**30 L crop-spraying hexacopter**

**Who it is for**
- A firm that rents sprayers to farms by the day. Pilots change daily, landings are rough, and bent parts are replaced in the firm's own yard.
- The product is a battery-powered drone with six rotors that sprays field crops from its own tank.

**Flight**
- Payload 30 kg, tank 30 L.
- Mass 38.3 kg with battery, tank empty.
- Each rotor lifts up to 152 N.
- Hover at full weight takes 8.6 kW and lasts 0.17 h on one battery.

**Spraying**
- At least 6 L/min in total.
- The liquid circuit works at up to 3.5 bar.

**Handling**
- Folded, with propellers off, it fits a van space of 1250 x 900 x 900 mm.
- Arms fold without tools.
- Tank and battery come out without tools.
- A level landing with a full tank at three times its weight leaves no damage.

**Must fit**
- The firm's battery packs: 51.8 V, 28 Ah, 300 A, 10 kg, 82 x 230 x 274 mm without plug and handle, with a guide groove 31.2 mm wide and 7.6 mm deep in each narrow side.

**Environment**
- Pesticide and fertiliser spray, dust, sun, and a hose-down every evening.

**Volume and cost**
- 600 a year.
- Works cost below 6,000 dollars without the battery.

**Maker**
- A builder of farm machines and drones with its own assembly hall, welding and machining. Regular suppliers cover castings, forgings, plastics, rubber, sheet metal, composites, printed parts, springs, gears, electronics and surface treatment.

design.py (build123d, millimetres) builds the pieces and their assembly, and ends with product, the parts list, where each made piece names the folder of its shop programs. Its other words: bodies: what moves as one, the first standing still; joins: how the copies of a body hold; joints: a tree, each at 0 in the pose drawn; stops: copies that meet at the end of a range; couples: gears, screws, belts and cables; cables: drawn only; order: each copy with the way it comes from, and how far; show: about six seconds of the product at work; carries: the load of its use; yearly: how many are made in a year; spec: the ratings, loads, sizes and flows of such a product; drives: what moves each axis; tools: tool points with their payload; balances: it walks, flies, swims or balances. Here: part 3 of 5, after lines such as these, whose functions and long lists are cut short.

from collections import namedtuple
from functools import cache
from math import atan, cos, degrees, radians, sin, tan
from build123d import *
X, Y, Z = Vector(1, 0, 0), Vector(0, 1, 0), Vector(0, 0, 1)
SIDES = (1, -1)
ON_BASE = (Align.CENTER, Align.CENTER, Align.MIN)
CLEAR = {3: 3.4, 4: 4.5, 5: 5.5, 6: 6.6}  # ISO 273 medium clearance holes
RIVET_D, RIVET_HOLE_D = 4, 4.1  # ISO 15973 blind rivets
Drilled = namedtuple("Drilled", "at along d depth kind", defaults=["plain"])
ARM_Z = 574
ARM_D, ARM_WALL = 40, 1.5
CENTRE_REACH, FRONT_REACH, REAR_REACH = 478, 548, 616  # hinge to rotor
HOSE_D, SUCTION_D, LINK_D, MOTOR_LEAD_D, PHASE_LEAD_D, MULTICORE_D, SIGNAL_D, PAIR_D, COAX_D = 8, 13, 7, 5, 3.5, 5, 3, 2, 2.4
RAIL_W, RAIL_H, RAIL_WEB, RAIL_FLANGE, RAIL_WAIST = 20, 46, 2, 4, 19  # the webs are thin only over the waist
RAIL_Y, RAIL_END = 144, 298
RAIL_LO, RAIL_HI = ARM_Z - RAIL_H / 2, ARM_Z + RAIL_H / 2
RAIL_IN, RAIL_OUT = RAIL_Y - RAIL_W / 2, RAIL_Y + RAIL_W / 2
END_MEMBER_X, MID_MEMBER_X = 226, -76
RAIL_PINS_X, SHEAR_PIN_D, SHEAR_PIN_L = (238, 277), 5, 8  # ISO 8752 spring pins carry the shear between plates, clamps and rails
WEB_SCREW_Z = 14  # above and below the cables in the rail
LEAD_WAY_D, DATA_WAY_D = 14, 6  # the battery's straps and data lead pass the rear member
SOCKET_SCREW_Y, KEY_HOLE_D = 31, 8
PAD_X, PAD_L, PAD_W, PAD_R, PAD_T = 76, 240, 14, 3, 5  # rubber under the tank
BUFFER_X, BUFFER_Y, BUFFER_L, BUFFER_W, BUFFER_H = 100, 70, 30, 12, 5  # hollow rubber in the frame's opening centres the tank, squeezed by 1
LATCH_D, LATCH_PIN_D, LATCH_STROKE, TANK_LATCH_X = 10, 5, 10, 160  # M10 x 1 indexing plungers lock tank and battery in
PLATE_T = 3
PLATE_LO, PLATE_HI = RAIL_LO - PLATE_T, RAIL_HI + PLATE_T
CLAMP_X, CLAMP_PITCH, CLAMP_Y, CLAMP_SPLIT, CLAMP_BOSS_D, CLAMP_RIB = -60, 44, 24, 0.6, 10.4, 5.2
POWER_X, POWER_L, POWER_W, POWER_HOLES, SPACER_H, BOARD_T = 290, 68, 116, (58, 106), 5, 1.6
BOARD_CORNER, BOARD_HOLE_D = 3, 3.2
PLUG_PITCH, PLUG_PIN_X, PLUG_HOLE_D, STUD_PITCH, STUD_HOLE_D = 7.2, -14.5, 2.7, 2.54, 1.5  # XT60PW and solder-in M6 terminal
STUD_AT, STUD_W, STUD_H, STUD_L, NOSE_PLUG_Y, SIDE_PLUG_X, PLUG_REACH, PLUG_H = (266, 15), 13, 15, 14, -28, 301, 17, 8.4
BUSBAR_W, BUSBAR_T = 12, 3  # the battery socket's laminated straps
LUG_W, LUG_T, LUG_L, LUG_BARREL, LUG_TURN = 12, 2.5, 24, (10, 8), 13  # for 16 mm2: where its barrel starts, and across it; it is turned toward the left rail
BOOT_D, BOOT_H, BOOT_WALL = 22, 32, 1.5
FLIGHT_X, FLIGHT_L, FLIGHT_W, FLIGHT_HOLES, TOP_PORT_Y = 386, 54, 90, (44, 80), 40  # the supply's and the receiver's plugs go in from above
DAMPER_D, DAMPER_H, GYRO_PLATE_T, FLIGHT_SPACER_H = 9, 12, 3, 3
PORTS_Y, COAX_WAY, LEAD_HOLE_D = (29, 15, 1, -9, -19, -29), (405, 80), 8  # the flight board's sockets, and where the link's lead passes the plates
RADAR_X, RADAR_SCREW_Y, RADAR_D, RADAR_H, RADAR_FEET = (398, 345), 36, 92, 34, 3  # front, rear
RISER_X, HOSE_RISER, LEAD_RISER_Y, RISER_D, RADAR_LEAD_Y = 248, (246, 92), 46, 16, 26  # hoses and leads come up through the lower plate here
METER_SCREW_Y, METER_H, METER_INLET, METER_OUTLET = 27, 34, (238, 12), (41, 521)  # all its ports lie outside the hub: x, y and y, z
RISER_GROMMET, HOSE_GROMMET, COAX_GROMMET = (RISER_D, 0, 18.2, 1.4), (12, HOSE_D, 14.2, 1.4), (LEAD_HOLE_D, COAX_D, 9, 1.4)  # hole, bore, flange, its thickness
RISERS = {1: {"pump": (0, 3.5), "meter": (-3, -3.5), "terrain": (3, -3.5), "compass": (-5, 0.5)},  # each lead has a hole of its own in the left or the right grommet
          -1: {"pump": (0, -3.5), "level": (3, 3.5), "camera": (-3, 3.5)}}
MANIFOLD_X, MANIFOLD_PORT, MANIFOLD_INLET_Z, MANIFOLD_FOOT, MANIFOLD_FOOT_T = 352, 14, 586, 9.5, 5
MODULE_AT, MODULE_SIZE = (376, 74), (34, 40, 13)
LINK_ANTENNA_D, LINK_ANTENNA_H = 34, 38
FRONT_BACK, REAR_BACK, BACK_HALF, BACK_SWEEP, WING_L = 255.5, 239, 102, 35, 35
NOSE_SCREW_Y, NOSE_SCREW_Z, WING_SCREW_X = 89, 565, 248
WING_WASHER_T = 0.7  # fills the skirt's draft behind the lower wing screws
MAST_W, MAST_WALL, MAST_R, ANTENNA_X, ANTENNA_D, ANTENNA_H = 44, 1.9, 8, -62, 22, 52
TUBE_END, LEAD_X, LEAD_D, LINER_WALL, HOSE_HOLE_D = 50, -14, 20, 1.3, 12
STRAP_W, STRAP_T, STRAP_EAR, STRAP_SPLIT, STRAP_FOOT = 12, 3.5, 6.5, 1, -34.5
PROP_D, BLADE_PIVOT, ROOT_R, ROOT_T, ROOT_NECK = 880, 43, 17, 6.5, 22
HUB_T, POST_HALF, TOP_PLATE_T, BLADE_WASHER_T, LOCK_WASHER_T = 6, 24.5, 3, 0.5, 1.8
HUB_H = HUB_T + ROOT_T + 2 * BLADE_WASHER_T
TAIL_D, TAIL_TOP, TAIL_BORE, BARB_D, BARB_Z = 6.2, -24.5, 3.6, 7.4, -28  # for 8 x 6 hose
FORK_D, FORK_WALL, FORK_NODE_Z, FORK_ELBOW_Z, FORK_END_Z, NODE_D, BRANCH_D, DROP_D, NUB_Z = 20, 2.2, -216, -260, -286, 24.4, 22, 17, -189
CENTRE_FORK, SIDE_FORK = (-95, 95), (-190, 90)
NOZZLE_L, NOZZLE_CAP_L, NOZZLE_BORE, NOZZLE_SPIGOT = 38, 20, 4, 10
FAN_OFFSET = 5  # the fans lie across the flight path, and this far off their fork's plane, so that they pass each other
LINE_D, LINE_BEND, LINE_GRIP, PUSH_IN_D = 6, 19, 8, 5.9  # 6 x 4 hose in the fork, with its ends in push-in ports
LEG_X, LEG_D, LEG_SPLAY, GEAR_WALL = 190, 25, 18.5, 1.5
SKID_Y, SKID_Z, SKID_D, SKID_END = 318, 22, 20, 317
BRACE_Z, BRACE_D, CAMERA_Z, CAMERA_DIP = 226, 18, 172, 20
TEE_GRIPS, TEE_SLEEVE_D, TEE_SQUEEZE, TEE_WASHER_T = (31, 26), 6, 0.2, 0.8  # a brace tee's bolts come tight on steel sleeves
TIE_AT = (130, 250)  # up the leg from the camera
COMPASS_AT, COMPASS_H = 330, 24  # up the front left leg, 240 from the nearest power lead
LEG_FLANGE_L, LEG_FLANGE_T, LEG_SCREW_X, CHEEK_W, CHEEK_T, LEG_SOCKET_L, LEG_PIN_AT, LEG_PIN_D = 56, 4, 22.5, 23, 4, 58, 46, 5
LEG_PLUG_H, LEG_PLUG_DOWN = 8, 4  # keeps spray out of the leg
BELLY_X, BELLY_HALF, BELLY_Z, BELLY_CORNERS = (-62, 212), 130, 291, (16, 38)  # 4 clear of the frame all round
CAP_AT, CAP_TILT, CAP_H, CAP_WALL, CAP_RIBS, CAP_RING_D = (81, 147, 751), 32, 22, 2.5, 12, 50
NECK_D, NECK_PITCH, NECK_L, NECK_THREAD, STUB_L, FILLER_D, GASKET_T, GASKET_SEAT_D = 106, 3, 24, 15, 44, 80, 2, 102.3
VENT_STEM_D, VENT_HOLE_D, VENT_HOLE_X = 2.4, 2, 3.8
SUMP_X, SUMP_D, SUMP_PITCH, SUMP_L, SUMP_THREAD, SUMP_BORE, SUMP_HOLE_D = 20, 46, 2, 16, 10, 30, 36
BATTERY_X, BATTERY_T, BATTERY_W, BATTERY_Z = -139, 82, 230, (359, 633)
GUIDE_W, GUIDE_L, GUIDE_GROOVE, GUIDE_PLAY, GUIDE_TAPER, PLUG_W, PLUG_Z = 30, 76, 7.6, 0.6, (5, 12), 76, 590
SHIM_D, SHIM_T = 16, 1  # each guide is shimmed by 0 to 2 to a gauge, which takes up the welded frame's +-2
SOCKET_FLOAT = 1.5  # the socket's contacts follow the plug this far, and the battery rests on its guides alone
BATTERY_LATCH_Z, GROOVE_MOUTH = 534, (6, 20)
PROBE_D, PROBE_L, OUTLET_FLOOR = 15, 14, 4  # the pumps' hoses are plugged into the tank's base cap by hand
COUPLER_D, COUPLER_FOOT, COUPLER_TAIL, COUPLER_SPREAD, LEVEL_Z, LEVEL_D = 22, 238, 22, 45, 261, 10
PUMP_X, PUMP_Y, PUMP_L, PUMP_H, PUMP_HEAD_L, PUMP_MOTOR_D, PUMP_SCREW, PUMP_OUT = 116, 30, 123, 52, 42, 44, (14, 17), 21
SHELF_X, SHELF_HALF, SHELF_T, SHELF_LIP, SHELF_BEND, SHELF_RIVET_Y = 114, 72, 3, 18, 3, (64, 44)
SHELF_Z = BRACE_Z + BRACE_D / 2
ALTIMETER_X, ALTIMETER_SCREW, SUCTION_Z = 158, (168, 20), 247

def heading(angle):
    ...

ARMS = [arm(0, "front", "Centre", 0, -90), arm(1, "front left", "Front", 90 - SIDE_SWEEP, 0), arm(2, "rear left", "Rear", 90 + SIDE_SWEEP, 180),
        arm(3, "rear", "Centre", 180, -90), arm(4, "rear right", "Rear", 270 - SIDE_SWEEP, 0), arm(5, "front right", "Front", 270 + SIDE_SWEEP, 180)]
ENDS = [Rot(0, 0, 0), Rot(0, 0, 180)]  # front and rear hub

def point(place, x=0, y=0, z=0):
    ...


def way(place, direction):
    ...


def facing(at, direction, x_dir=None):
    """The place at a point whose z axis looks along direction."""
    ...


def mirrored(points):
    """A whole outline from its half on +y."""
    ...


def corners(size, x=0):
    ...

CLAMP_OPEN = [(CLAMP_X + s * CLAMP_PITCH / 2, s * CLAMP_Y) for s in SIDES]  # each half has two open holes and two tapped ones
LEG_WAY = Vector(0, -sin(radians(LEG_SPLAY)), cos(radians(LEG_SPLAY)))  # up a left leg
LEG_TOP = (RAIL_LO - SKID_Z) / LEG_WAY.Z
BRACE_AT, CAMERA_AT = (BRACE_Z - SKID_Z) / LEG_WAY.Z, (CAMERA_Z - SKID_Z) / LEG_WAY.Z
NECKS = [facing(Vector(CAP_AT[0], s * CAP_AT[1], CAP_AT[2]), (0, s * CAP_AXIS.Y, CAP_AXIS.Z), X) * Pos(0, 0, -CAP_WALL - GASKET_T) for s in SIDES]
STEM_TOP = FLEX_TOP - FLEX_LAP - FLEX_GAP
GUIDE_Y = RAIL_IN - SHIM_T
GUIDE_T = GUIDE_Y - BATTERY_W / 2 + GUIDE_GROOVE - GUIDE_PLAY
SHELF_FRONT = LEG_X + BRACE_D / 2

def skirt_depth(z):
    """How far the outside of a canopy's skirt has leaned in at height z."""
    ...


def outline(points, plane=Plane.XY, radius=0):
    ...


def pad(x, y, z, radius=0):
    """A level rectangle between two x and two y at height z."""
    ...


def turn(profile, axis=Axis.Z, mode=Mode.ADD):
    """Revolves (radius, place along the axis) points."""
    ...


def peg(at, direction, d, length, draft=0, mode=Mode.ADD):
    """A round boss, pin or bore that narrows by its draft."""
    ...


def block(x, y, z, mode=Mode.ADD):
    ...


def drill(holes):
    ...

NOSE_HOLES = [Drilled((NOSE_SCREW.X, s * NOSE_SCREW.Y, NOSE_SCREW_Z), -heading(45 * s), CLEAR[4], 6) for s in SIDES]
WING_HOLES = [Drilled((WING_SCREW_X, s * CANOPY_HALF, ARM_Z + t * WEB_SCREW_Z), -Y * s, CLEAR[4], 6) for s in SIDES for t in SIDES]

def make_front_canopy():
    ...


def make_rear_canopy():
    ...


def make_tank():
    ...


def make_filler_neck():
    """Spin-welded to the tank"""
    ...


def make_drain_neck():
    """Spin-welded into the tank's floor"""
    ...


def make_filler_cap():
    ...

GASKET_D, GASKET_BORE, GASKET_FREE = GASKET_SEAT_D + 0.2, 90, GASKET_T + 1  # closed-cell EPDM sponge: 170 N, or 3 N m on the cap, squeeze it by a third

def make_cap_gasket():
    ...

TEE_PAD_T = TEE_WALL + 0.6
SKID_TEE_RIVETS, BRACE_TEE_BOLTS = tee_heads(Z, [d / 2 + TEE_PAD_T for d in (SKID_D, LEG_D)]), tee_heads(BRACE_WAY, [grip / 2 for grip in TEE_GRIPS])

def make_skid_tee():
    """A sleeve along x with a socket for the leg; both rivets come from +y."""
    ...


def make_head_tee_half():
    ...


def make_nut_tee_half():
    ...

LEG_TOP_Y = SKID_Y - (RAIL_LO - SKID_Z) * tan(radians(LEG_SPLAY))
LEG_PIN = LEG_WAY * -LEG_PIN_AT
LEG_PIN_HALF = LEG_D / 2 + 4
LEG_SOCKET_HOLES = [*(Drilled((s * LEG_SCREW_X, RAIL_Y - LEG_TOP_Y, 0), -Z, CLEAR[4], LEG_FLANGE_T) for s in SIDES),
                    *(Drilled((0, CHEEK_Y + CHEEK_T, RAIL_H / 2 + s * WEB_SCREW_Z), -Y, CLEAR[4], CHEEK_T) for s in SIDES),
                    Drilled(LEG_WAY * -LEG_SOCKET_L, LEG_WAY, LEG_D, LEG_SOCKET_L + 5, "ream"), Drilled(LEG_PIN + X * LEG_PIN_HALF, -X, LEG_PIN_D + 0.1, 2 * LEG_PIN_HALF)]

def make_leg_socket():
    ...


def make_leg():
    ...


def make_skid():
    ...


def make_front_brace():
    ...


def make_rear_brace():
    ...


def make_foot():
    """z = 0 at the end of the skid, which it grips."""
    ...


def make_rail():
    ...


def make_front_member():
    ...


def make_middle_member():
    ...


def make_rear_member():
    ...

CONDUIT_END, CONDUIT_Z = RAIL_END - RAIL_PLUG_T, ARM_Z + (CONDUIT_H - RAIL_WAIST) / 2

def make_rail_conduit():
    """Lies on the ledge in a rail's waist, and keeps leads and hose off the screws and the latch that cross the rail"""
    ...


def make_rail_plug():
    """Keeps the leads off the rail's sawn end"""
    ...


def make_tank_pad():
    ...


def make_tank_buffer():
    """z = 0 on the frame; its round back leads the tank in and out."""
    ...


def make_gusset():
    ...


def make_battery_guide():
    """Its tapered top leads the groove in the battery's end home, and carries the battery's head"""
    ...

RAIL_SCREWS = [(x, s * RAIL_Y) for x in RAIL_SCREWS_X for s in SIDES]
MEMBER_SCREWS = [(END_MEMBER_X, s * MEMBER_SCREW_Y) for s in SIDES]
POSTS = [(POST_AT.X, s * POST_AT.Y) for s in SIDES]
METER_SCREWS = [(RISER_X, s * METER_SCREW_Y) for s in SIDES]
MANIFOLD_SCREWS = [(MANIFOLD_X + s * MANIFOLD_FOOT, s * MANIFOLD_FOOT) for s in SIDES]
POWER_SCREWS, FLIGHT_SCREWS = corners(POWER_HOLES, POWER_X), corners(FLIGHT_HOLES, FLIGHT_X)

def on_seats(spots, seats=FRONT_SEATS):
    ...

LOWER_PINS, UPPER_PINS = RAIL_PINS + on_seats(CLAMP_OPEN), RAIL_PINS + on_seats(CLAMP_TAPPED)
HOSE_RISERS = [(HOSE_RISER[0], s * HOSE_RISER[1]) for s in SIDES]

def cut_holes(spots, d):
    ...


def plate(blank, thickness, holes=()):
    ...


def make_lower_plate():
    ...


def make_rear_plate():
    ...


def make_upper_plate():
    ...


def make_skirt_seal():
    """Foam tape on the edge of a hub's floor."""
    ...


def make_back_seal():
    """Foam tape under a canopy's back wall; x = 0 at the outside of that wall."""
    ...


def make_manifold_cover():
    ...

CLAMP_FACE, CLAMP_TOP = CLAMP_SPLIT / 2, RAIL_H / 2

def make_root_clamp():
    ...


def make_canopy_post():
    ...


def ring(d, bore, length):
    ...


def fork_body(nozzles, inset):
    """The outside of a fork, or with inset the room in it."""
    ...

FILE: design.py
def fork_half(nozzles, side):
    """Two bonded halves make a dry shell round the fork's hose; the nozzles' spigots and the swivel's socket line them up"""
    with BuildPart() as half:
        add(fork_body(nozzles, 0))
        add(fork_body(nozzles, FORK_WALL), mode=Mode.SUBTRACT)
        split(bisect_by=Plane(origin=(0, 0, 0), z_dir=Y * side), keep=Keep.TOP)
    return half.part


def make_centre_fork_half():
    return fork_half(CENTRE_FORK, 1)


def make_left_fork_half():
    return fork_half(SIDE_FORK, 1)


def make_right_fork_half():
    return fork_half(SIDE_FORK, -1)


def fork_line(nozzles):
    """It holds 6 mL, and the liquid runs at 0.8 to 1.5 m/s in it and sweeps the air out. Three hoses and their barbed Y-piece are drawn as one"""
    node = Z * FORK_NODE_Z
    paths = []
    for x in nozzles:
        with BuildLine() as path:
            FilletPolyline(node, (x, 0, FORK_ELBOW_Z), (x, 0, FORK_END_Z + NOZZLE_SPIGOT - LINE_GRIP), radius=LINE_BEND)
        paths.append(path.wire())
    with BuildPart() as line:
        for d, mode in ((LINE_D, Mode.ADD), (NOZZLE_BORE, Mode.SUBTRACT)):
            with Locations(facing(node, Y, X)):
                Sphere(0.8 * d, mode=mode)
            peg(node, Z, d, STEM_TOP + LINE_GRIP - FORK_NODE_Z, mode=mode)
            for path in paths:
                with BuildSketch(Plane(node, x_dir=Y, z_dir=path % 0)) as section:
                    Circle(d / 2)
                sweep(section.sketch, path, mode=mode)
    return line.part


def make_nozzle_body():
    """z = 0 at the end of the fork; the drip valve looks along x."""
    with BuildPart() as body:
        turn([(0, NOZZLE_SPIGOT), (DROP_D / 2 - FORK_WALL - 0.05, NOZZLE_SPIGOT), (DROP_D / 2 - FORK_WALL - 0.05, 0), (9.5, 0), (9.5, -5), (8, -6), (8, -NOZZLE_L - 8), (0, -NOZZLE_L - 8)])
        peg((0, 0, -21), X, 20, 14)
        with BuildSketch(Plane.YZ.offset(13)):
            with Locations((0, -21)):
                Circle(13.5)
                with PolarLocations(13.5, 8):
                    Circle(1.6)
        extrude(amount=13)
        peg((26, 0, -21), X, 15, 11, 4)
        peg((-13, 0, -21), X, 10, 8)
        block((-15, 0), (-3, 3), (-4, -1))  # the push-in port's release tab
        peg(Z * NOZZLE_SPIGOT, -Z, PUSH_IN_D, LINE_GRIP, mode=Mode.SUBTRACT)
        peg(Z * NOZZLE_SPIGOT, -Z, NOZZLE_BORE, NOZZLE_L + 18, mode=Mode.SUBTRACT)
    return body.part


def make_nozzle_cap():
    with BuildPart() as cap:
        turn([(8, 0), (13, 0), (13, -13), (10, -16), (6, -16), (4.5, -NOZZLE_CAP_L - 3), (1, -NOZZLE_CAP_L - 3), (NOZZLE_BORE / 2, -8), (8, -8)])
        for s in SIDES:
            block((-2.5, 2.5), (s * 11, s * 18), (-15, -2))
        with Locations(Z * (-NOZZLE_CAP_L - 3)):  # the tip's slot, along which the fan spreads
            Box(12, 1.2, 2, rotation=(0, 0, FAN_OFFSET), align=ON_BASE, mode=Mode.SUBTRACT)
    return cap.part


# ---- Pump shelf: z = 0 on its underside

PUMP_SCREWS = [(PUMP_X + PUMP_SCREW[0], s * PUMP_Y + t * PUMP_SCREW[1]) for s in SIDES for t in SIDES]
ALTIMETER_SCREWS = [(ALTIMETER_SCREW[0], s * ALTIMETER_SCREW[1]) for s in SIDES]
SHELF_HOLES = PUMP_SCREWS + ALTIMETER_SCREWS
SHELF_RIVET_HOLES = [Drilled(at, along, RIVET_HOLE_D + 0.1, SHELF_T) for s in SIDES for at, along in
                     (((LEG_X, s * SHELF_RIVET_Y[0], SHELF_T), -Z), ((SHELF_FRONT + SHELF_T, s * SHELF_RIVET_Y[1], -BRACE_D / 2), -X))]


def make_pump_shelf():
    with BuildPart() as shelf:
        with BuildSketch(Plane.XZ) as section:
            add(outline([(SHELF_X, 0), (SHELF_FRONT, 0), (SHELF_FRONT, -SHELF_LIP), (SHELF_FRONT + SHELF_T, -SHELF_LIP), (SHELF_FRONT + SHELF_T, SHELF_T), (SHELF_X, SHELF_T)]))
            for corner, r in (((SHELF_FRONT, 0), SHELF_BEND), ((SHELF_FRONT + SHELF_T, SHELF_T), SHELF_BEND + SHELF_T)):
                fillet(section.vertices().sort_by_distance((*corner, 0))[0], r)
        extrude(amount=SHELF_HALF, both=True)
        drill([Drilled((x, y, 0), Z, CLEAR[4], SHELF_T) for x, y in SHELF_HOLES] + SHELF_RIVET_HOLES)
    return shelf.part


# ---- Boards

PLUG_SEATS = [Pos(POWER_L / 2, NOSE_PLUG_Y, 0), *(Pos(SIDE_PLUG_X - POWER_X, s * POWER_W / 2, 0) * Rot(0, 0, 90 * s) for s in SIDES)]
STUD_SEATS = [Pos(STUD_AT[0] - POWER_X, s * STUD_AT[1], 0) for s in SIDES]
PLUG_PINS = [(PLUG_PIN_X, s * PLUG_PITCH / 2) for s in SIDES]
STUD_PINS = [(i * STUD_PITCH, j * STUD_PITCH) for i in range(-2, 3) for j in range(-2, 3)]


def board(length, width, holes, *pin_holes):
    with BuildSketch() as blank:
        RectangleRounded(length, width, BOARD_CORNER)
        for spots, d in ((corners(holes), BOARD_HOLE_D), *pin_holes):
            cut_holes(spots, d)
    return plate(blank.sketch, BOARD_T)


def make_power_board():
    return board(POWER_L, POWER_W, POWER_HOLES, (on_seats(PLUG_PINS, PLUG_SEATS), PLUG_HOLE_D), (on_seats(STUD_PINS, STUD_SEATS), STUD_HOLE_D))


def make_flight_board():
    return board(FLIGHT_L, FLIGHT_W, FLIGHT_HOLES)


def gyro_plate_blank():
    with BuildSketch() as blank:
        RectangleRounded(FLIGHT_L, FLIGHT_W, BOARD_CORNER)
        cut_holes(corners(FLIGHT_HOLES), CLEAR[3])
    return blank.sketch


def make_gyro_plate():
    """With the flight board it makes 140 g on four gel mounts, which swing at 26 Hz up and down and 15 Hz sideways.
    A ninth of the blades' 98 Hz reaches the gyroscopes, and a seventh of the rotors' 49 Hz unbalance."""
    return plate(gyro_plate_blank(), GYRO_PLATE_T)


# ---- Bought units

def make_battery():
    low, top = BATTERY_Z
    half_t, half_w, head = BATTERY_T / 2, BATTERY_W / 2, RAIL_HI
    with BuildPart() as battery:
        for z0, z1, grow in ((low, low + 22, 0), (low + 22, head, -1.5), (head, top, 0)):  # foot, case, head
            t, w = half_t + grow, half_w + grow
            extrude(outline(mirrored([(-t, w - 8), (-t + 8, w), (t - 8, w), (t, w - 8)]), Plane.XY.offset(z0)), z1 - z0)
        chamfer(battery.edges().group_by(Axis.Z)[-1] + battery.edges().group_by(Axis.Z)[0], 3)
        block((-33, 33), (-half_w + 34, half_w - 34), (top - 33, top), Mode.SUBTRACT)
        block((-9, 9), (-half_w + 30, half_w - 30), (top - 7, top + 2))  # handle, with 24 beside it and 26 under it for the fingers
        for s in SIDES:
            floor = s * (half_w - GUIDE_GROOVE)
            side, (flare, rise) = GUIDE_W / 2 + GUIDE_PLAY, GROOVE_MOUTH
            block((-side, side), (floor, s * half_w), (low, head), Mode.SUBTRACT)
            ramp = [(floor - s * (LATCH_STROKE + 1), low), (floor, low + rise), (s * half_w, low + rise), (s * half_w, low)]  # leads the guide in
            extrude(outline(ramp, Plane.YZ), side, both=True, mode=Mode.SUBTRACT)
            extrude(outline(mirrored([(low, side + flare), (low + rise, side)]), Plane.ZX.offset(floor)), GUIDE_GROOVE, dir=Y * s, mode=Mode.SUBTRACT)
            peg((0, floor, BATTERY_LATCH_Z), -Y * s, LATCH_PIN_D + 2 * GUIDE_PLAY + 0.4, LATCH_STROKE + 1, mode=Mode.SUBTRACT)
            block((-20, 8), (s * (half_w - 2), s * half_w), (head + 11, head + 23), Mode.SUBTRACT)  # gauge
            block((-10, 10), (s * (half_w - 26), s * (half_w - 10)), (top, top + 2))  # button
            for y in (-60, -20, 20, 60):
                block((s * (half_t - 3.5), s * half_t), (y - 9, y + 9), (low + 34, RAIL_LO - 14), Mode.SUBTRACT)
        block((-half_t - 32, -half_t + 2), (-PLUG_W / 2, PLUG_W / 2), (PLUG_Z, top - 8))
        for y in BLADES_Y:
            block((-half_t - 26, -half_t - 12), (y - 1, y + 1), (PLUG_Z - 12, PLUG_Z))
    return battery.part


BLADES_Y = (-18, -8, 0, 8, 18)  # the middle one carries the data contacts
SOCKET_FACE = -END_MEMBER_X + RAIL_W / 2
POWER_TOP = RAIL_LO + SPACER_H + BOARD_T
STUD_FACE = POWER_TOP + STUD_H


def make_battery_socket():
    """Each slot has a funnel over its sprung contacts. Two insulated straps reach through the member to the rear power board's studs."""
    rear, top, funnel = BATTERY_X - BATTERY_T / 2, PLUG_Z - SOCKET_FLOAT, 1 + SOCKET_FLOAT
    with BuildPart() as socket:
        block((SOCKET_FACE, rear - 4), (-PLUG_W / 2, PLUG_W / 2), (RAIL_LO + 4, top))
        for y in BLADES_Y:
            slot = [(y + side, z) for z, side in mirrored([(top, funnel), (top - 3, 1), (top - 13, 1)])]
            extrude(outline(slot, Plane.YZ.offset(rear - 19)), 7 + SOCKET_FLOAT, both=True, mode=Mode.SUBTRACT)
        for s in SIDES:
            y = s * STUD_AT[1]
            peg((SOCKET_FACE, y, ARM_Z), -X, LEAD_WAY_D - 0.4, RAIL_W + 1)
            extrude(pad((-STUD_AT[0] - BUSBAR_W / 2, SOCKET_FACE), (y - BUSBAR_W / 2, y + BUSBAR_W / 2), STUD_FACE, 4), BUSBAR_T)
            peg((-STUD_AT[0], y, STUD_FACE), Z, CLEAR[6] + 0.9, BUSBAR_T, mode=Mode.SUBTRACT)
        add(facing((SOCKET_FACE, 0, ARM_Z), -X) * ring(DATA_WAY_D - 0.4, 3.4, RAIL_W + 1))
        drill([Drilled((SOCKET_FACE, s * SOCKET_SCREW_Y, ARM_Z), X, 4, 12) for s in SIDES])
    return socket.part


PUMP_AXIS = PUMP_H / 2


def make_pump():
    """x = 0 at the face of the head, z = 0 under it; the inlet looks back and the outlet forward."""
    with BuildPart() as pump:
        with BuildSketch(Plane.YZ):
            with Locations((0, PUMP_AXIS)):
                RectangleRounded(PUMP_H, PUMP_H, 4)
        extrude(amount=PUMP_HEAD_L)
        peg((PUMP_HEAD_L, 0, PUMP_AXIS), X, PUMP_MOTOR_D, PUMP_L - PUMP_HEAD_L)
        peg((0, 0, SUCTION_Z - SHELF_Z - SHELF_T), -X, 10.5, 12)
        for s in SIDES:  # the outer outlet is plugged
            peg((PUMP_HEAD_L, s * PUMP_OUT, PUMP_AXIS + PUMP_OUT), X, 6.5, 12)
        peg((24, 0, PUMP_AXIS), X, 30.4, PUMP_L - 24, mode=Mode.SUBTRACT)
        drill([Drilled((PUMP_SCREW[0], s * PUMP_SCREW[1], 0), Z, 4, 8) for s in SIDES])
    return pump.part


def make_pump_rotor():
    with BuildPart() as rotor:
        peg((PUMP_HEAD_L, 0, PUMP_AXIS), X, 30.3, PUMP_L - PUMP_HEAD_L - 1)
        peg((24, 0, PUMP_AXIS + 3), X, 16, PUMP_HEAD_L - 24)  # eccentric
    return rotor.part


SUMP_Z = BELLY_Z - SUMP_L
COUPLER_TOP, COUPLER_TRAVEL = SUMP_Z - OUTLET_FLOOR, PROBE_L + 4


def make_tank_outlet():
    """Base cap with strainer. Its socket and valve lie up inside it, and shut when the coupler is out. z = 0 at the end of the drain neck."""
    r, floor, socket = SUMP_D / 2, -OUTLET_FLOOR, (PROBE_D + 0.1) / 2
    with BuildPart() as outlet:
        turn([(socket + 1, floor), (r + 3, floor), (r + 3, 11), (r, 11), (r, 0), (SUMP_BORE / 2 - 1, 0), (SUMP_BORE / 2 - 2, 45), (0, 45), (0, 42), (4.5, 42),
              (4.5, floor + PROBE_L), (socket, floor + PROBE_L), (socket, floor + 1)])
        block((-r - 8, -r - 2), (-8, 8), (floor, 3))  # thumb latch
        for z in (21, 29, 37):
            block((-r + 6, r - 6), (-3, 3), (z - 1.5, z + 1.5), Mode.SUBTRACT)
    return outlet.part


def coupler_tail(s, reach=COUPLER_TAIL):
    return Vector(SUMP_X, 0, SUCTION_Z) + heading(s * COUPLER_SPREAD) * reach


def make_outlet_coupler():
    """The coupling's plug, with a tail for each pump. Unlatched, it is drawn down and hangs on its hoses."""
    r, tip = PROBE_D / 2, COUPLER_TOP + PROBE_L
    with BuildPart() as coupler:
        turn([(0, COUPLER_FOOT), (COUPLER_D / 2, COUPLER_FOOT), (COUPLER_D / 2, COUPLER_TOP), (r, COUPLER_TOP), (r, tip - 1), (r - 1, tip), (0, tip)])
        peg(Z * LEVEL_Z, X, LEVEL_D + 4, COUPLER_D / 2 + 1)
        for d, mode in ((10.5, Mode.ADD), (7, Mode.SUBTRACT)):
            for s in SIDES:
                peg(Z * SUCTION_Z, heading(s * COUPLER_SPREAD), d, COUPLER_TAIL, mode=mode)
        peg(Z * (COUPLER_FOOT + 3), Z, 9, tip - COUPLER_FOOT, mode=Mode.SUBTRACT)
        peg(Z * LEVEL_Z, X, LEVEL_D, COUPLER_D, mode=Mode.SUBTRACT)
    return coupler.part


def make_level_switch():
    """Its prism looks into the coupler and tells when the tank has run dry, so the tank carries no lead. z = 0 under the hexagon."""
    with BuildPart() as switch:
        turn([(0, 10), (4, 10), (4, 0), (LEVEL_D / 2, 0), (LEVEL_D / 2, -7), (2, -7), (0, -9)])
        with BuildSketch():
            RegularPolygon(6, 6, major_radius=False)
        extrude(amount=4)
    return switch.part


def make_vent_valve():
    """Lets air into the tank and no liquid out; z = 0 under the cap's roof."""
    r = VENT_STEM_D / 2
    with BuildPart() as valve:
        turn([(0, -1.4), (2, -1.3), (6, -0.4), (6, 0), (r, 0), (r, CAP_WALL), (r + 0.4, CAP_WALL), (r - 0.4, CAP_WALL + 1), (0, CAP_WALL + 1)])
    return valve.part


def make_hose_clip():
    """Drawn solid with the end of the hose that it squeezes behind the barb"""
    with BuildPart() as clip:
        peg(Z * (STRAP_FOOT + 1), Z, 9.8, 5)
        peg(Z * STRAP_FOOT, Z, TAIL_D, TAIL_TOP - STRAP_FOOT, mode=Mode.SUBTRACT)
        block((-1.5, 1.5), (4.5, 7), (STRAP_FOOT + 1, STRAP_FOOT + 6))  # ear
    return clip.part


def make_cable_tie():
    """Round a leg and the camera's lead, which lies on +x."""
    r, lead = LEG_D / 2, LEG_D / 2 + 2
    with BuildPart() as tie:
        for grow, mode in ((1, Mode.ADD), (0, Mode.SUBTRACT)):
            with BuildSketch() as loop:
                Circle(r + grow)
                with Locations((lead / 2, 0)):
                    SlotCenterToCenter(lead, 3.2 + 2 * grow)
            extrude(loop.sketch, 2.5, mode=mode)
    return tie.part


def tee_sleeve(grip):
    """z = 0 on the tee's face."""
    with BuildPart() as sleeve:
        peg(Z * -TEE_SQUEEZE / 2, -Z, TEE_SLEEVE_D, grip - TEE_SQUEEZE)
        peg((0, 0, 0), -Z, 4.3, grip, mode=Mode.SUBTRACT)
    return sleeve.part


def rivet(grip):
    """As set; z = 0 under the head."""
    r = RIVET_D / 2
    with BuildPart() as part:
        turn([(0, 1.5), (2.4, 1.2), (4, 0.5), (4, 0), (r, 0), (r, -grip), (r + 0.8, -grip - 1.4), (r, -grip - 3.5), (0, -grip - 3.5)])
    return part.part

def make_flow_meter():
    """Two channels side by side, in from below and out to the sides; z = 0 against the lower plate."""
    x, reach, level, foot = METER_INLET[0] - RISER_X, METER_OUTLET[0], METER_OUTLET[1] - PLATE_LO, -METER_H - 8
    with BuildPart() as meter:
        extrude(pad((-17, 11), (-METER_SCREW_Y - 6, METER_SCREW_Y + 6), 0, 4), -METER_H)
        for d, mode in ((12, Mode.ADD), (6, Mode.SUBTRACT)):
            for s in SIDES:
                peg((x, s * METER_INLET[1], foot), Z, d, level - foot + 4, mode=mode)
                peg((x, s * reach, level), -Y * s, d - 0.4, reach - METER_INLET[1], mode=mode)
        drill([Drilled((0, s * METER_SCREW_Y, 0), -Z, 3, 8) for s in SIDES])
    return meter.part


def make_manifold():
    """Push-in cross for 8 mm hose, fed through an elbow on top; z = 0 on the lower plate."""
    port, inlet = ARM_Z - RAIL_LO, MANIFOLD_INLET_Z - RAIL_LO
    passages = [((0, -MANIFOLD_PORT, port), Y, 2 * MANIFOLD_PORT), ((0, 0, port), X, MANIFOLD_PORT), ((0, 0, inlet), Y, MANIFOLD_PORT)]
    with BuildPart() as manifold:
        with BuildSketch():
            SlotCenterToCenter(2 * MANIFOLD_FOOT / cos(radians(45)), 9, rotation=45)
        extrude(amount=MANIFOLD_FOOT_T)
        Cylinder(7.5, inlet + 7, align=ON_BASE)
        for at, direction, length in passages:
            peg(at, direction, 11.5, length)
        for at, direction, length in [*passages, ((0, 0, port - 4), Z, inlet - port + 8)]:
            peg(at, direction, 6 + direction.Z, length, mode=Mode.SUBTRACT)
        drill([Drilled((s * MANIFOLD_FOOT, s * MANIFOLD_FOOT, 0), Z, CLEAR[3], MANIFOLD_FOOT_T) for s in SIDES])
    return manifold.part


def make_obstacle_radar():
    r = RADAR_D / 2
    with BuildPart() as radar:
        turn([(0, -RADAR_FEET), (r, -RADAR_FEET), (r, -14), (r - 8, -24), (r - 22, -RADAR_H), (0, -RADAR_H)])
        fillet(radar.edges().filter_by(GeomType.CIRCLE).sort_by(Axis.Z)[:3], 8)
        for y in (RADAR_SCREW_Y, -RADAR_SCREW_Y, RADAR_LEAD_Y):
            peg((0, y, 0), -Z, 9, RADAR_FEET)
        peg((0, RADAR_LEAD_Y, 0), Z, LEAD_HOLE_D - 0.6, PLATE_T + 1)  # gland
        drill([Drilled((0, s * RADAR_SCREW_Y, 0), -Z, 4, 8) for s in SIDES])
    return radar.part


def make_terrain_radar():
    with BuildPart() as radar:
        extrude(pad((ALTIMETER_X - 20, ALTIMETER_X + 20), (-32, 32), 0, 5), -17, taper=5)
        drill([Drilled((x, y, 0), -Z, 4, 8) for x, y in ALTIMETER_SCREWS])
    return radar.part


CAMERA_HEAD = Rot(LEG_SPLAY, 0, 0) * Pos(26, 0, 2) * Rot(0, CAMERA_DIP, 0)


def make_camera():
    """On its own clamp round the leg. A toothed swivel turns the head back by the leg's splay, so that it looks straight ahead and down with a level horizon."""
    look = Plane(point(CAMERA_HEAD), x_dir=way(CAMERA_HEAD, Y), z_dir=way(CAMERA_HEAD, X))
    with BuildPart() as camera:
        peg(Z * -13, Z, LEG_D + 6, 26)
        peg((0, 0, 0), X, 14, 32)
        peg(X * (LEG_D / 2 + 4), X, 20, 4)  # swivel
        with BuildSketch(look):
            RectangleRounded(44, 52, 6)
        extrude(amount=28, taper=3)
        for u, v, d in ((0, 8, 18), (-11, -14, 11), (11, -14, 11)):  # lens and lamps
            peg(look.from_local_coords((u, v, 28)), look.z_dir, d, 3)
        peg(Z * -40, Z, LEG_D, 80, mode=Mode.SUBTRACT)
    return camera.part


def make_compass():
    """Potted, on its own clamp round the leg."""
    with BuildPart() as compass:
        Cylinder(LEG_D / 2 + 2, COMPASS_H, align=ON_BASE)
        extrude(pad((0, LEG_D / 2 + 9), (-9, 9), 0, 3), COMPASS_H)
        Cylinder(LEG_D / 2, COMPASS_H, align=ON_BASE, mode=Mode.SUBTRACT)
    return compass.part


def make_antenna():
    with BuildPart() as antenna:
        turn([(0, -8), (3, -8), (3, 0), (14, 0), (14, 9), (ANTENNA_D / 2 + 0.5, 13), (ANTENNA_D / 2, ANTENNA_H - 1.5), (ANTENNA_D / 2 - 1.5, ANTENNA_H), (0, ANTENNA_H)])
    return antenna.part


def make_link_antenna():
    r, end = LINK_ANTENNA_D / 2, -LINK_ANTENNA_H
    with BuildPart() as antenna:
        turn([(0, 11), (2, 11), (2, 0), (r, 0), (r, end + 2), (r - 2, end), (0, end)])
    return antenna.part


def make_module():
    with BuildPart() as module:
        Box(*MODULE_SIZE, align=ON_BASE)
        fillet(module.edges().filter_by(Axis.Z), 3)
    return module.part


def make_motor_plug():
    """An XT60 pair as mated; x = 0 at the board's edge."""
    with BuildPart() as plug:
        extrude(outline([(-8, 0), (8, 0), (8, PLUG_H - 2.5), (5.5, PLUG_H), (-8, PLUG_H)], Plane.YZ), PLUG_REACH, both=True)
        for x, y in PLUG_PINS:
            peg((x, y, 0), -Z, PLUG_HOLE_D - 0.2, BOARD_T + 1)
    return plug.part


def make_power_stud():
    with BuildPart() as stud:
        Box(STUD_W, STUD_W, STUD_H, align=ON_BASE)
        peg(Z * STUD_H, Z, 6, STUD_L)
        for x, y in STUD_PINS:
            peg((x, y, 0), -Z, STUD_HOLE_D - 0.25, BOARD_T + 1)
    return stud.part


def make_link_lug():
    """As crimped; z = 0 under its palm."""
    start, d = LUG_BARREL
    with BuildPart() as lug:
        with BuildSketch():
            Circle(LUG_W / 2)
            add(outline(mirrored([(0, LUG_W / 2), (start / 2, LUG_W / 2), (start - 1, d / 2 - 1), (start + 2, d / 2 - 1)])))
            Circle(CLEAR[6] / 2, mode=Mode.SUBTRACT)
        extrude(amount=LUG_T)
        peg((start, 0, d / 2 + 0.1), X, d, LUG_L - start)
    return lug.part


def make_stud_nut():
    with BuildPart() as nut:
        with BuildSketch():
            RegularPolygon(5, 6, major_radius=False)
        extrude(amount=6)
        turn([(0, 0), (7.1, 0), (7.1, 1.1), (5, 1.9), (0, 1.9)])
        peg((0, 0, 0), Z, 6, 6, mode=Mode.SUBTRACT)
    return nut.part


def make_stud_boot():
    """Pushed on last, from above: it grips the block's corners and covers nut and lug. A slit takes the battery's strap."""
    half, lug_top = LUG_BARREL[1] / 2 + 0.2, STUD_H + BUSBAR_T + LUG_BARREL[1] + 0.3
    with BuildPart() as boot:
        Cylinder(BOOT_D / 2, BOOT_H, align=ON_BASE)
        fillet(boot.edges().sort_by(Axis.Z)[-1], BOOT_WALL)
        block((0, LUG_L), (-half - BOOT_WALL, half + BOOT_WALL), (STUD_H - 2, lug_top + BOOT_WALL))
        Cylinder(STUD_W / 2 / cos(radians(45)) - 0.1, BOOT_H - BOOT_WALL, align=ON_BASE, mode=Mode.SUBTRACT)
        block((0, LUG_L), (-half, half), (0, lug_top), Mode.SUBTRACT)
        slit = pad((-BOOT_D, 0), (-BUSBAR_W / 2 - 0.2, BUSBAR_W / 2 + 0.2), 0)
        extrude(slit.rotate(Axis.Z, LUG_TURN), STUD_H + BUSBAR_T + 0.2, mode=Mode.SUBTRACT)
    return boot.part


def make_damper():
    with BuildPart() as damper:
        r = DAMPER_D / 2
        turn([(0, -4), (1.5, -4), (1.5, 0), (r, 0), (r - 0.7, DAMPER_H / 2), (r, DAMPER_H), (1.5, DAMPER_H), (1.5, DAMPER_H - 5), (0, DAMPER_H - 5)])
    return damper.part


def make_release_pin():
    with BuildPart() as pin:
        grip = 2 * LEG_PIN_HALF
        turn([(0, 9), (5, 9), (6, 8), (6, 4), (4, 3), (4, 0), (LEG_PIN_D / 2, 0), (LEG_PIN_D / 2, -grip - 4), (LEG_PIN_D / 2 - 0.6, -grip - 5), (0, -grip - 5)])
        with Locations((0, LEG_PIN_D / 2 - 0.75, -grip - 0.6)):
            Sphere(1.2)  # sprung ball
    return pin.part


LATCH_HEX_H = 5


def latch_body(length):
    """z = 0 under the hexagon."""
    with BuildPart() as body:
        peg((0, 0, 0), -Z, LATCH_D, length)
        with BuildSketch():
            RegularPolygon(6, 6, major_radius=False)
        extrude(amount=LATCH_HEX_H)
        peg(Z * LATCH_HEX_H, -Z, LATCH_PIN_D + 0.05, length + LATCH_HEX_H, mode=Mode.SUBTRACT)
    return body.part


def latch_pin(length):
    """Sprung inward; pulled out and given a quarter turn, it rests while both hands lift."""
    r, tip, knob = LATCH_PIN_D / 2, -length - LATCH_STROKE, LATCH_HEX_H
    with BuildPart() as pin:
        turn([(0, tip), (r - 0.6, tip), (r, tip + 0.6), (r, knob), (5.5, knob), (5.5, knob + 7), (8.5, knob + 10), (8.5, knob + 13), (7, knob + 14), (0, knob + 14)])
    return pin.part


def grommet(size, panel):
    """z = 0 on top of the wall that it lines."""
    hole_d, bore_d, flange_d, lip = size
    with BuildPart() as part:
        with Locations((0, 0, lip / 2), (0, 0, -panel - lip / 2)):
            Cylinder(flange_d / 2, lip)
        fillet(part.edges(), 0.4 * lip)
        peg((0, 0, 0), -Z, hole_d, panel)
        if bore_d:
            peg((0, 0, lip), -Z, bore_d, panel + 2 * lip, mode=Mode.SUBTRACT)
            fillet(part.edges().filter_by(GeomType.CIRCLE).filter_by(lambda e: abs(e.radius - bore_d / 2) < 0.01), 0.2 * lip)
    return part.part


def riser_lead_d(name):
    return MULTICORE_D if name == "pump" else SIGNAL_D


def riser_grommet(side):
    with BuildPart() as part:
        add(grommet(RISER_GROMMET, PLATE_T))
        for name, (x, y) in RISERS[side].items():
            peg((x, y, PLATE_T), -Z, riser_lead_d(name), 3 * PLATE_T, mode=Mode.SUBTRACT)
    return part.part


def make_lock_nut():
    with BuildPart() as nut:
        with BuildSketch():
            RegularPolygon(3.5, 6, major_radius=False)
            Circle(2, mode=Mode.SUBTRACT)
        extrude(amount=3.2)
        turn([(0, 0), (3.5, 0), (4.1, 0.45), (4.1, 2.75), (3.5, 3.2), (0, 3.2)], mode=Mode.INTERSECT)
        turn([(2, 3.2), (3.3, 3.2), (3.3, 4.5), (2.8, 5), (2, 5)])
    return nut.part


@cache
def screw(standard, d, length):
    """z = 0 under the head."""
    head, high = {("ISO4762", 3): (5.5, 3), ("ISO4762", 4): (7, 4), ("ISO7380", 3): (5.7, 1.65), ("ISO7380", 4): (7.6, 2.2), ("ISO7380", 5): (9.5, 2.75),
                  ("ISO7380", 6): (10.5, 3.3)}[standard, d]
    r, tip = head / 2, [(0.39 * d, -length), (d / 2, 0.12 * d - length)]
    crown = {"ISO4762": [(r, 0.9 * high), (0.9 * r, high)], "ISO7380": [(r, 0.15 * high), (0.9 * r, 0.4 * high), (0.45 * r, high)]}[standard]
    with BuildPart() as part:
        turn([(0, -length), *tip, (d / 2, 0), (r, 0), *crown, (0, high)])
        with BuildSketch(Plane.XY.offset(high)):
            RegularPolygon(0.36 * d if standard != "ISO4762" else 0.43 * d, 6)
        extrude(amount=-0.55 * high, mode=Mode.SUBTRACT)
    return part.part


# ---- Where the copies lie

def headed(place, spots, z, outward):
    """Screws whose heads bear at height z on the spots of a place."""
    return [place * facing((x, y, z), outward) for x, y in spots]


def at_ends(places):
    return [end * place for end in ENDS for place in places]


def on_arms(frame, places, arms=ARMS):
    return [getattr(a, frame) * place for a in arms for place in places]


def of_kind(*kinds):
    return [a for a in ARMS if a.kind in kinds]


HERE, FLIP = Location(), Rot(180, 0, 0)
LEGS = at_ends([Pos(s * LEG_X, SKID_Y, SKID_Z) * Rot(LEG_SPLAY, 0, 0) for s in SIDES])  # front left, rear left, rear right, front right
SKIDS = at_ends([Pos(0, SKID_Y, SKID_Z) * Rot(LEG_SPLAY, 0, 0)])
LEG_SOCKETS = at_ends([Pos(s * LEG_X, LEG_TOP_Y, RAIL_LO) for s in SIDES])
BRACE_TEES = [leg * facing(Z * BRACE_AT, -Y, -Z) for leg in LEGS]
GUIDES = [Pos(BATTERY_X, s * GUIDE_Y, ARM_Z) * Rot(0, 0, 90 - 90 * s) for s in SIDES]
CAMERA = LEGS[3] * Pos(0, 0, CAMERA_AT) * Rot(0, 0, 180)
COMPASS = LEGS[0] * Pos(0, 0, COMPASS_AT)
GUSSETS = [Pos(END_MEMBER_X - RAIL_W / 2, s * RAIL_IN, RAIL_LO) * Rot(0, 0, 45 * s - 45) for s in SIDES]
BUFFERS = [*(facing((BUFFER_X, s * RAIL_IN, ARM_Z), -Y * s, X) for s in SIDES),
           *(facing((x - e * RAIL_W / 2, s * BUFFER_Y, ARM_Z), -X * e, Y) for x, e in zip((END_MEMBER_X, MID_MEMBER_X), SIDES) for s in SIDES)]
TANK_LATCHES = [facing((TANK_LATCH_X, s * RAIL_OUT, ARM_Z + WEB_SCREW_Z), Y * s) for s in SIDES]
BATTERY_LATCHES = [facing((BATTERY_X, s * GUIDE_Y, BATTERY_LATCH_Z), Y * s) for s in SIDES]
PUMPS = [Pos(PUMP_X, s * PUMP_Y, SHELF_Z + SHELF_T) for s in SIDES]
LINK_ANTENNA = Pos(point(ARMS[1].seat, CLAMP_X, 0, PLATE_LO - ARM_Z))
MASTS = [a.unit * Pos(-FRONT_REACH, 0, 0) for a in of_kind("Front")]
LIGHT = Pos(TUBE_END, 0, 0) * Rot(0, 90, 0)
BLADE_SEATS = [Rot(0, 0, turn_by) * Pos(BLADE_PIVOT, 0, HUB_T) for turn_by in (0, 180)]
BLADES = [seat * Pos(0, 0, BLADE_WASHER_T + ROOT_T / 2) for seat in BLADE_SEATS]
GYRO_PLATE_Z = PLATE_HI + DAMPER_H
FLIGHT_Z = GYRO_PLATE_Z + GYRO_PLATE_T + FLIGHT_SPACER_H
MOTOR_PLUGS, STUDS = ([Pos(POWER_X, 0, POWER_TOP) * seat for seat in seats] for seats in (PLUG_SEATS, STUD_SEATS))
BOOTS = [end * stud * Rot(0, 0, LUG_TURN * s) for end, s in zip(ENDS, SIDES) for stud in STUDS]
LUGS = [boot * Pos(0, 0, STUD_H + strap) for boot, strap in zip(BOOTS, (0, 0, BUSBAR_T, BUSBAR_T))]
LEVEL_SWITCH = facing((SUMP_X + COUPLER_D / 2 + 1, 0, LEVEL_Z), X)
FORKS = [a.unit * Rot(0, 0, 90 * (a.kind == "Centre")) for a in ARMS]
NOZZLES = [fork * Pos(x, 0, FORK_END_Z) * Rot(0, 0, 180 * (x < 0)) for a, fork in zip(ARMS, FORKS) for x in (CENTRE_FORK if a.kind == "Centre" else SIDE_FORK)]
CENTRE_FORKS, SIDE_FORKS = ([fork for a, fork in zip(ARMS, FORKS) if (a.kind == "Centre") == centre] for centre in (True, False))
SHELF_RIVETS = [facing(at, out) for s in SIDES for at, out in (((LEG_X, s * SHELF_RIVET_Y[0], SHELF_Z + SHELF_T), Z), ((SHELF_FRONT + SHELF_T, s * SHELF_RIVET_Y[1], BRACE_Z), X))]
RAIL_ENDS = at_ends([facing((CONDUIT_END, s * RAIL_Y, ARM_Z), X, Y) for s in SIDES])
TEE_BOLTS = [[tee * facing(head, Y) for tee in BRACE_TEES] for head in BRACE_TEE_BOLTS]  # through the legs, through the braces
TEE_FACES = [bolt * side for bolts, grip in zip(TEE_BOLTS, TEE_GRIPS) for bolt in bolts for side in (HERE, Pos(0, 0, -grip) * FLIP)]
ON_WASHER = Pos(0, 0, TEE_WASHER_T)
LINER_FOOT, CLAMPED = ARM_D / 2 - 5.5, HUB_H + TOP_PLATE_T
SKIRT_HEAD = 3.8  # a screw's head meets the leaning skirt this far below its axis

if __name__ == "__main__":
    def copies(piece, places):
        return [place * piece for place in places]

    assembly = Compound(children=[
        *copies(make_rail(), [Pos(0, s * RAIL_Y, ARM_Z) for s in SIDES]),  # Rail
        Pos(END_MEMBER_X, 0, ARM_Z) * Rot(0, 0, 90) * make_front_member(),  # Front member-1
        Pos(MID_MEMBER_X, 0, ARM_Z) * Rot(0, 0, 90) * make_middle_member(),  # Middle member-1
        Pos(-END_MEMBER_X, 0, ARM_Z) * Rot(0, 0, 90) * make_rear_member(),  # Rear member-1
        *copies(make_rail_conduit(), [Pos(0, s * RAIL_Y, CONDUIT_Z) for s in SIDES]),  # Rail conduit
        *copies(make_rail_plug(), RAIL_ENDS),  # Rail plug
        *copies(make_gusset(), GUSSETS),  # Gusset
        *copies(make_tank_pad(), [Pos(PAD_X, s * RAIL_Y, RAIL_HI) for s in SIDES]),  # Tank pad
        *copies(make_tank_buffer(), BUFFERS),  # Tank buffer
        Pos(0, 0, PLATE_LO) * make_lower_plate(),  # Lower plate-1
        ENDS[1] * Pos(0, 0, PLATE_LO) * make_rear_plate(),  # Rear plate-1
        *copies(make_skirt_seal(), at_ends([Pos(0, 0, PLATE_LO)])),  # Skirt seal
        *copies(make_upper_plate(), at_ends([Pos(0, 0, RAIL_HI)])),  # Upper plate
        *copies(make_back_seal(), [end * Pos(x, 0, PLATE_HI) for end, x in zip(ENDS, (FRONT_BACK, REAR_BACK))]),  # Back seal
        *copies(ring(SHEAR_PIN_D, 3, SHEAR_PIN_L), at_ends(headed(HERE, LOWER_PINS, PLATE_LO, Z) + headed(HERE, UPPER_PINS, PLATE_HI, -Z))),  # Shear pin
        *copies(screw("ISO7380", 4, 8), at_ends(headed(HERE, RAIL_SCREWS + MEMBER_SCREWS + POSTS, PLATE_LO, -Z) + headed(HERE, RAIL_SCREWS, PLATE_HI, Z))),  # Plate screw
        *copies(make_root_clamp(), on_arms("seat", [FLIP, HERE])),  # Root clamp
        *copies(screw("ISO7380", 4, 35), on_arms("seat", headed(FLIP, CLAMP_OPEN, CLAMP_TOP + PLATE_T, Z) + headed(HERE, CLAMP_OPEN, CLAMP_TOP + PLATE_T, Z))),  # Clamp screw
        *copies(screw("ISO7380", 4, 10), on_arms("seat", [Pos(CLAMP_X, 0, CLAMP_TOP + PLATE_T)])),  # Clocking screw
        *copies(make_canopy_post(), at_ends([Pos(x, y, RAIL_LO) * Rot(0, 0, 45 * s) for (x, y), s in zip(POSTS, SIDES)])),  # Canopy post
        HERE * make_front_canopy(),  # Front canopy-1
        ENDS[1] * make_rear_canopy(),  # Rear canopy-1
        *copies(screw("ISO7380", 4, 12), at_ends([facing(Vector(h.at) + h.along * skirt_depth(h.at[2] - SKIRT_HEAD), -h.along) for h in NOSE_HOLES])),  # Canopy screw
        *copies(screw("ISO7380", 4, 8), at_ends([facing(Vector(h.at) + h.along * skirt_depth(h.at[2] - SKIRT_HEAD), -h.along) for h in WING_HOLES])),  # Wing screw
        *copies(ring(9, 4.3, WING_WASHER_T), at_ends([facing((WING_SCREW_X, s * RAIL_OUT, ARM_Z - WEB_SCREW_Z), Y * s) for s in SIDES])),  # Wing washer
        HERE * make_tank(),  # Tank-1
        *copies(make_filler_neck(), NECKS),  # Filler neck
        Pos(SUMP_X, 0, SUMP_Z) * FLIP * make_drain_neck(),  # Drain neck-1
        *copies(make_cap_gasket(), [neck * Pos(0, 0, GASKET_T - GASKET_FREE) for neck in NECKS]),  # Cap gasket
        *copies(make_filler_cap(), NECKS),  # Filler cap
        *copies(make_vent_valve(), [neck * Pos(0, 0, GASKET_T) for neck in NECKS]),  # Vent valve
        Pos(SUMP_X, 0, SUMP_Z) * make_tank_outlet(),  # Tank outlet-1
        Pos(SUMP_X, 0, 0) * make_outlet_coupler(),  # Outlet coupler-1
        LEVEL_SWITCH * make_level_switch(),  # Level switch-1
        *copies(make_battery_guide(), GUIDES),  # Battery guide
        *copies(ring(SHIM_D, CLEAR[4], SHIM_T), [guide * facing(Z * s * WEB_SCREW_Z, Y) for guide in GUIDES for s in SIDES]),  # Guide shim
        *copies(screw("ISO7380", 4, 30), [guide * facing((0, RAIL_W + SHIM_T, s * WEB_SCREW_Z), Y) for guide in GUIDES for s in SIDES]),  # Guide screw
        *copies(latch_body(GUIDE_T), BATTERY_LATCHES),  # Battery latch
        *copies(latch_pin(GUIDE_T), BATTERY_LATCHES),  # Battery latch pin
        *copies(latch_body(RAIL_W), TANK_LATCHES),  # Tank latch
        *copies(latch_pin(RAIL_W), TANK_LATCHES),  # Tank latch pin
        HERE * make_battery_socket(),  # Battery socket-1
        *copies(screw("ISO4762", 4, 10), [facing((SOCKET_FACE - RAIL_WEB, s * SOCKET_SCREW_Y, ARM_Z), -X) for s in SIDES]),  # Socket screw
        Pos(BATTERY_X, 0, 0) * make_battery(),  # Battery-1
        *copies(make_leg_socket(), LEG_SOCKETS),  # Leg socket
        *copies(screw("ISO7380", 4, 8), [socket * facing(Vector(h.at) - Z * LEG_FLANGE_T, -Z) for socket in LEG_SOCKETS for h in LEG_SOCKET_HOLES[:2]]),  # Flange screw
        *copies(screw("ISO7380", 4, 8), [socket * facing(h.at, Y) for socket in LEG_SOCKETS for h in LEG_SOCKET_HOLES[2:4]]),  # Cheek screw
        *copies(make_release_pin(), [socket * facing(LEG_PIN + X * s * LEG_PIN_HALF, X * s, X.cross(LEG_WAY) * s) for socket, s in zip(LEG_SOCKETS, SIDES * 2)]),  # Release pin
        *copies(make_leg(), LEGS),  # Leg
        *copies(ring(LEG_D - 2 * GEAR_WALL + 0.4, 0, LEG_PLUG_H), [leg * Pos(0, 0, LEG_TOP - LEG_PLUG_DOWN - LEG_PLUG_H) for leg in LEGS]),  # Leg plug
        *copies(make_skid(), SKIDS),  # Skid
        *copies(make_skid_tee(), LEGS),  # Skid tee
        *copies(make_head_tee_half(), BRACE_TEES),  # Head tee half
        *copies(make_nut_tee_half(), BRACE_TEES),  # Nut tee half
        *copies(tee_sleeve(TEE_GRIPS[0]), TEE_BOLTS[0]),  # Leg sleeve
        *copies(tee_sleeve(TEE_GRIPS[1]), TEE_BOLTS[1]),  # Brace sleeve
        *copies(ring(9, 4.3, TEE_WASHER_T), TEE_FACES),  # Tee washer
        *copies(screw("ISO7380", 4, 40), [bolt * ON_WASHER for bolt in TEE_BOLTS[0]]),  # Leg bolt
        *copies(screw("ISO7380", 4, 35), [bolt * ON_WASHER for bolt in TEE_BOLTS[1]]),  # Brace bolt
        *copies(make_lock_nut(), [face * ON_WASHER for face in TEE_FACES[1::2]]),  # Tee nut
        Pos(LEG_X, 0, BRACE_Z) * make_front_brace(),  # Front brace-1
        Pos(-LEG_X, 0, BRACE_Z) * make_rear_brace(),  # Rear brace-1
        *copies(rivet(TEE_PAD_T + GEAR_WALL), [leg * facing(head, Y) for leg in LEGS for head in SKID_TEE_RIVETS]),  # Tee rivet
        *copies(make_foot(), [skid * facing(X * s * SKID_END, X * s) for skid in SKIDS for s in SIDES]),  # Foot
        CAMERA * make_camera(),  # Camera-1
        COMPASS * make_compass(),  # Compass-1
        *copies(make_cable_tie(), [*(CAMERA * Pos(0, 0, z) for z in TIE_AT), LEGS[0] * Pos(0, 0, CAMERA_AT + TIE_AT[1])]),  # Cable tie
        Pos(0, 0, SHELF_Z) * make_pump_shelf(),  # Pump shelf-1
        *copies(rivet(SHELF_T + GEAR_WALL), SHELF_RIVETS),  # Shelf rivet
        Pos(0, 0, SHELF_Z) * make_terrain_radar(),  # Terrain radar-1
        *copies(make_pump(), PUMPS),  # Pump
        *copies(make_pump_rotor(), PUMPS),  # Pump rotor
        *copies(screw("ISO7380", 4, 8), headed(HERE, ALTIMETER_SCREWS, SHELF_Z + SHELF_T, Z) + headed(HERE, PUMP_SCREWS, SHELF_Z, -Z)),  # Pump screw
        Pos(RISER_X, LEAD_RISER_Y, RAIL_LO) * riser_grommet(1),  # Left riser grommet-1
        Pos(RISER_X, -LEAD_RISER_Y, RAIL_LO) * riser_grommet(-1),  # Right riser grommet-1
        *copies(grommet(HOSE_GROMMET, PLATE_T), headed(HERE, HOSE_RISERS, RAIL_LO, Z)),  # Hose grommet
        *copies(grommet(COAX_GROMMET, PLATE_T), [Pos(*COAX_WAY, z) for z in (RAIL_LO, PLATE_HI)]),  # Coax grommet
        Pos(RISER_X, 0, PLATE_LO) * make_flow_meter(),  # Flow meter-1
        *copies(screw("ISO7380", 3, 8), headed(HERE, METER_SCREWS, RAIL_LO, Z)),  # Meter screw
        *copies(make_manifold(), at_ends([Pos(MANIFOLD_X, 0, RAIL_LO)])),  # Manifold
        *copies(screw("ISO7380", 3, 8), at_ends(headed(HERE, MANIFOLD_SCREWS, RAIL_LO + MANIFOLD_FOOT_T, Z))),  # Manifold screw
        *copies(make_manifold_cover(), at_ends([Pos(MANIFOLD_X, 0, RAIL_LO)])),  # Manifold cover
        *copies(make_obstacle_radar(), [end * Pos(x, 0, PLATE_LO) for end, x in zip(ENDS, RADAR_X)]),  # Obstacle radar
        *copies(screw("ISO7380", 4, 8), [end * Pos(x, s * RADAR_SCREW_Y, RAIL_LO) for end, x in zip(ENDS, RADAR_X) for s in SIDES]),  # Radar screw
        LINK_ANTENNA * make_link_antenna(),  # Link antenna-1
        *copies(make_power_board(), at_ends([Pos(POWER_X, 0, RAIL_LO + SPACER_H)])),  # Power board
        *copies(ring(6, 3.2, SPACER_H), at_ends(headed(HERE, POWER_SCREWS, RAIL_LO, Z))),  # Board spacer
        *copies(screw("ISO7380", 3, 10), at_ends(headed(HERE, POWER_SCREWS, POWER_TOP, Z))),  # Power board screw
        *copies(make_motor_plug(), at_ends(MOTOR_PLUGS)),  # Motor plug
        *copies(make_power_stud(), at_ends(STUDS)),  # Power stud
        *copies(make_link_lug(), LUGS),  # Link lug
        *copies(make_stud_nut(), [lug * Pos(0, 0, LUG_T) for lug in LUGS]),  # Stud nut
        *copies(make_stud_boot(), BOOTS),  # Stud boot
        *copies(make_damper(), headed(HERE, FLIGHT_SCREWS, PLATE_HI, Z)),  # Damper
        Pos(FLIGHT_X, 0, GYRO_PLATE_Z) * make_gyro_plate(),  # Gyro plate-1
        *copies(ring(6, 3.2, FLIGHT_SPACER_H), headed(HERE, FLIGHT_SCREWS, GYRO_PLATE_Z + GYRO_PLATE_T, Z)),  # Flight board spacer
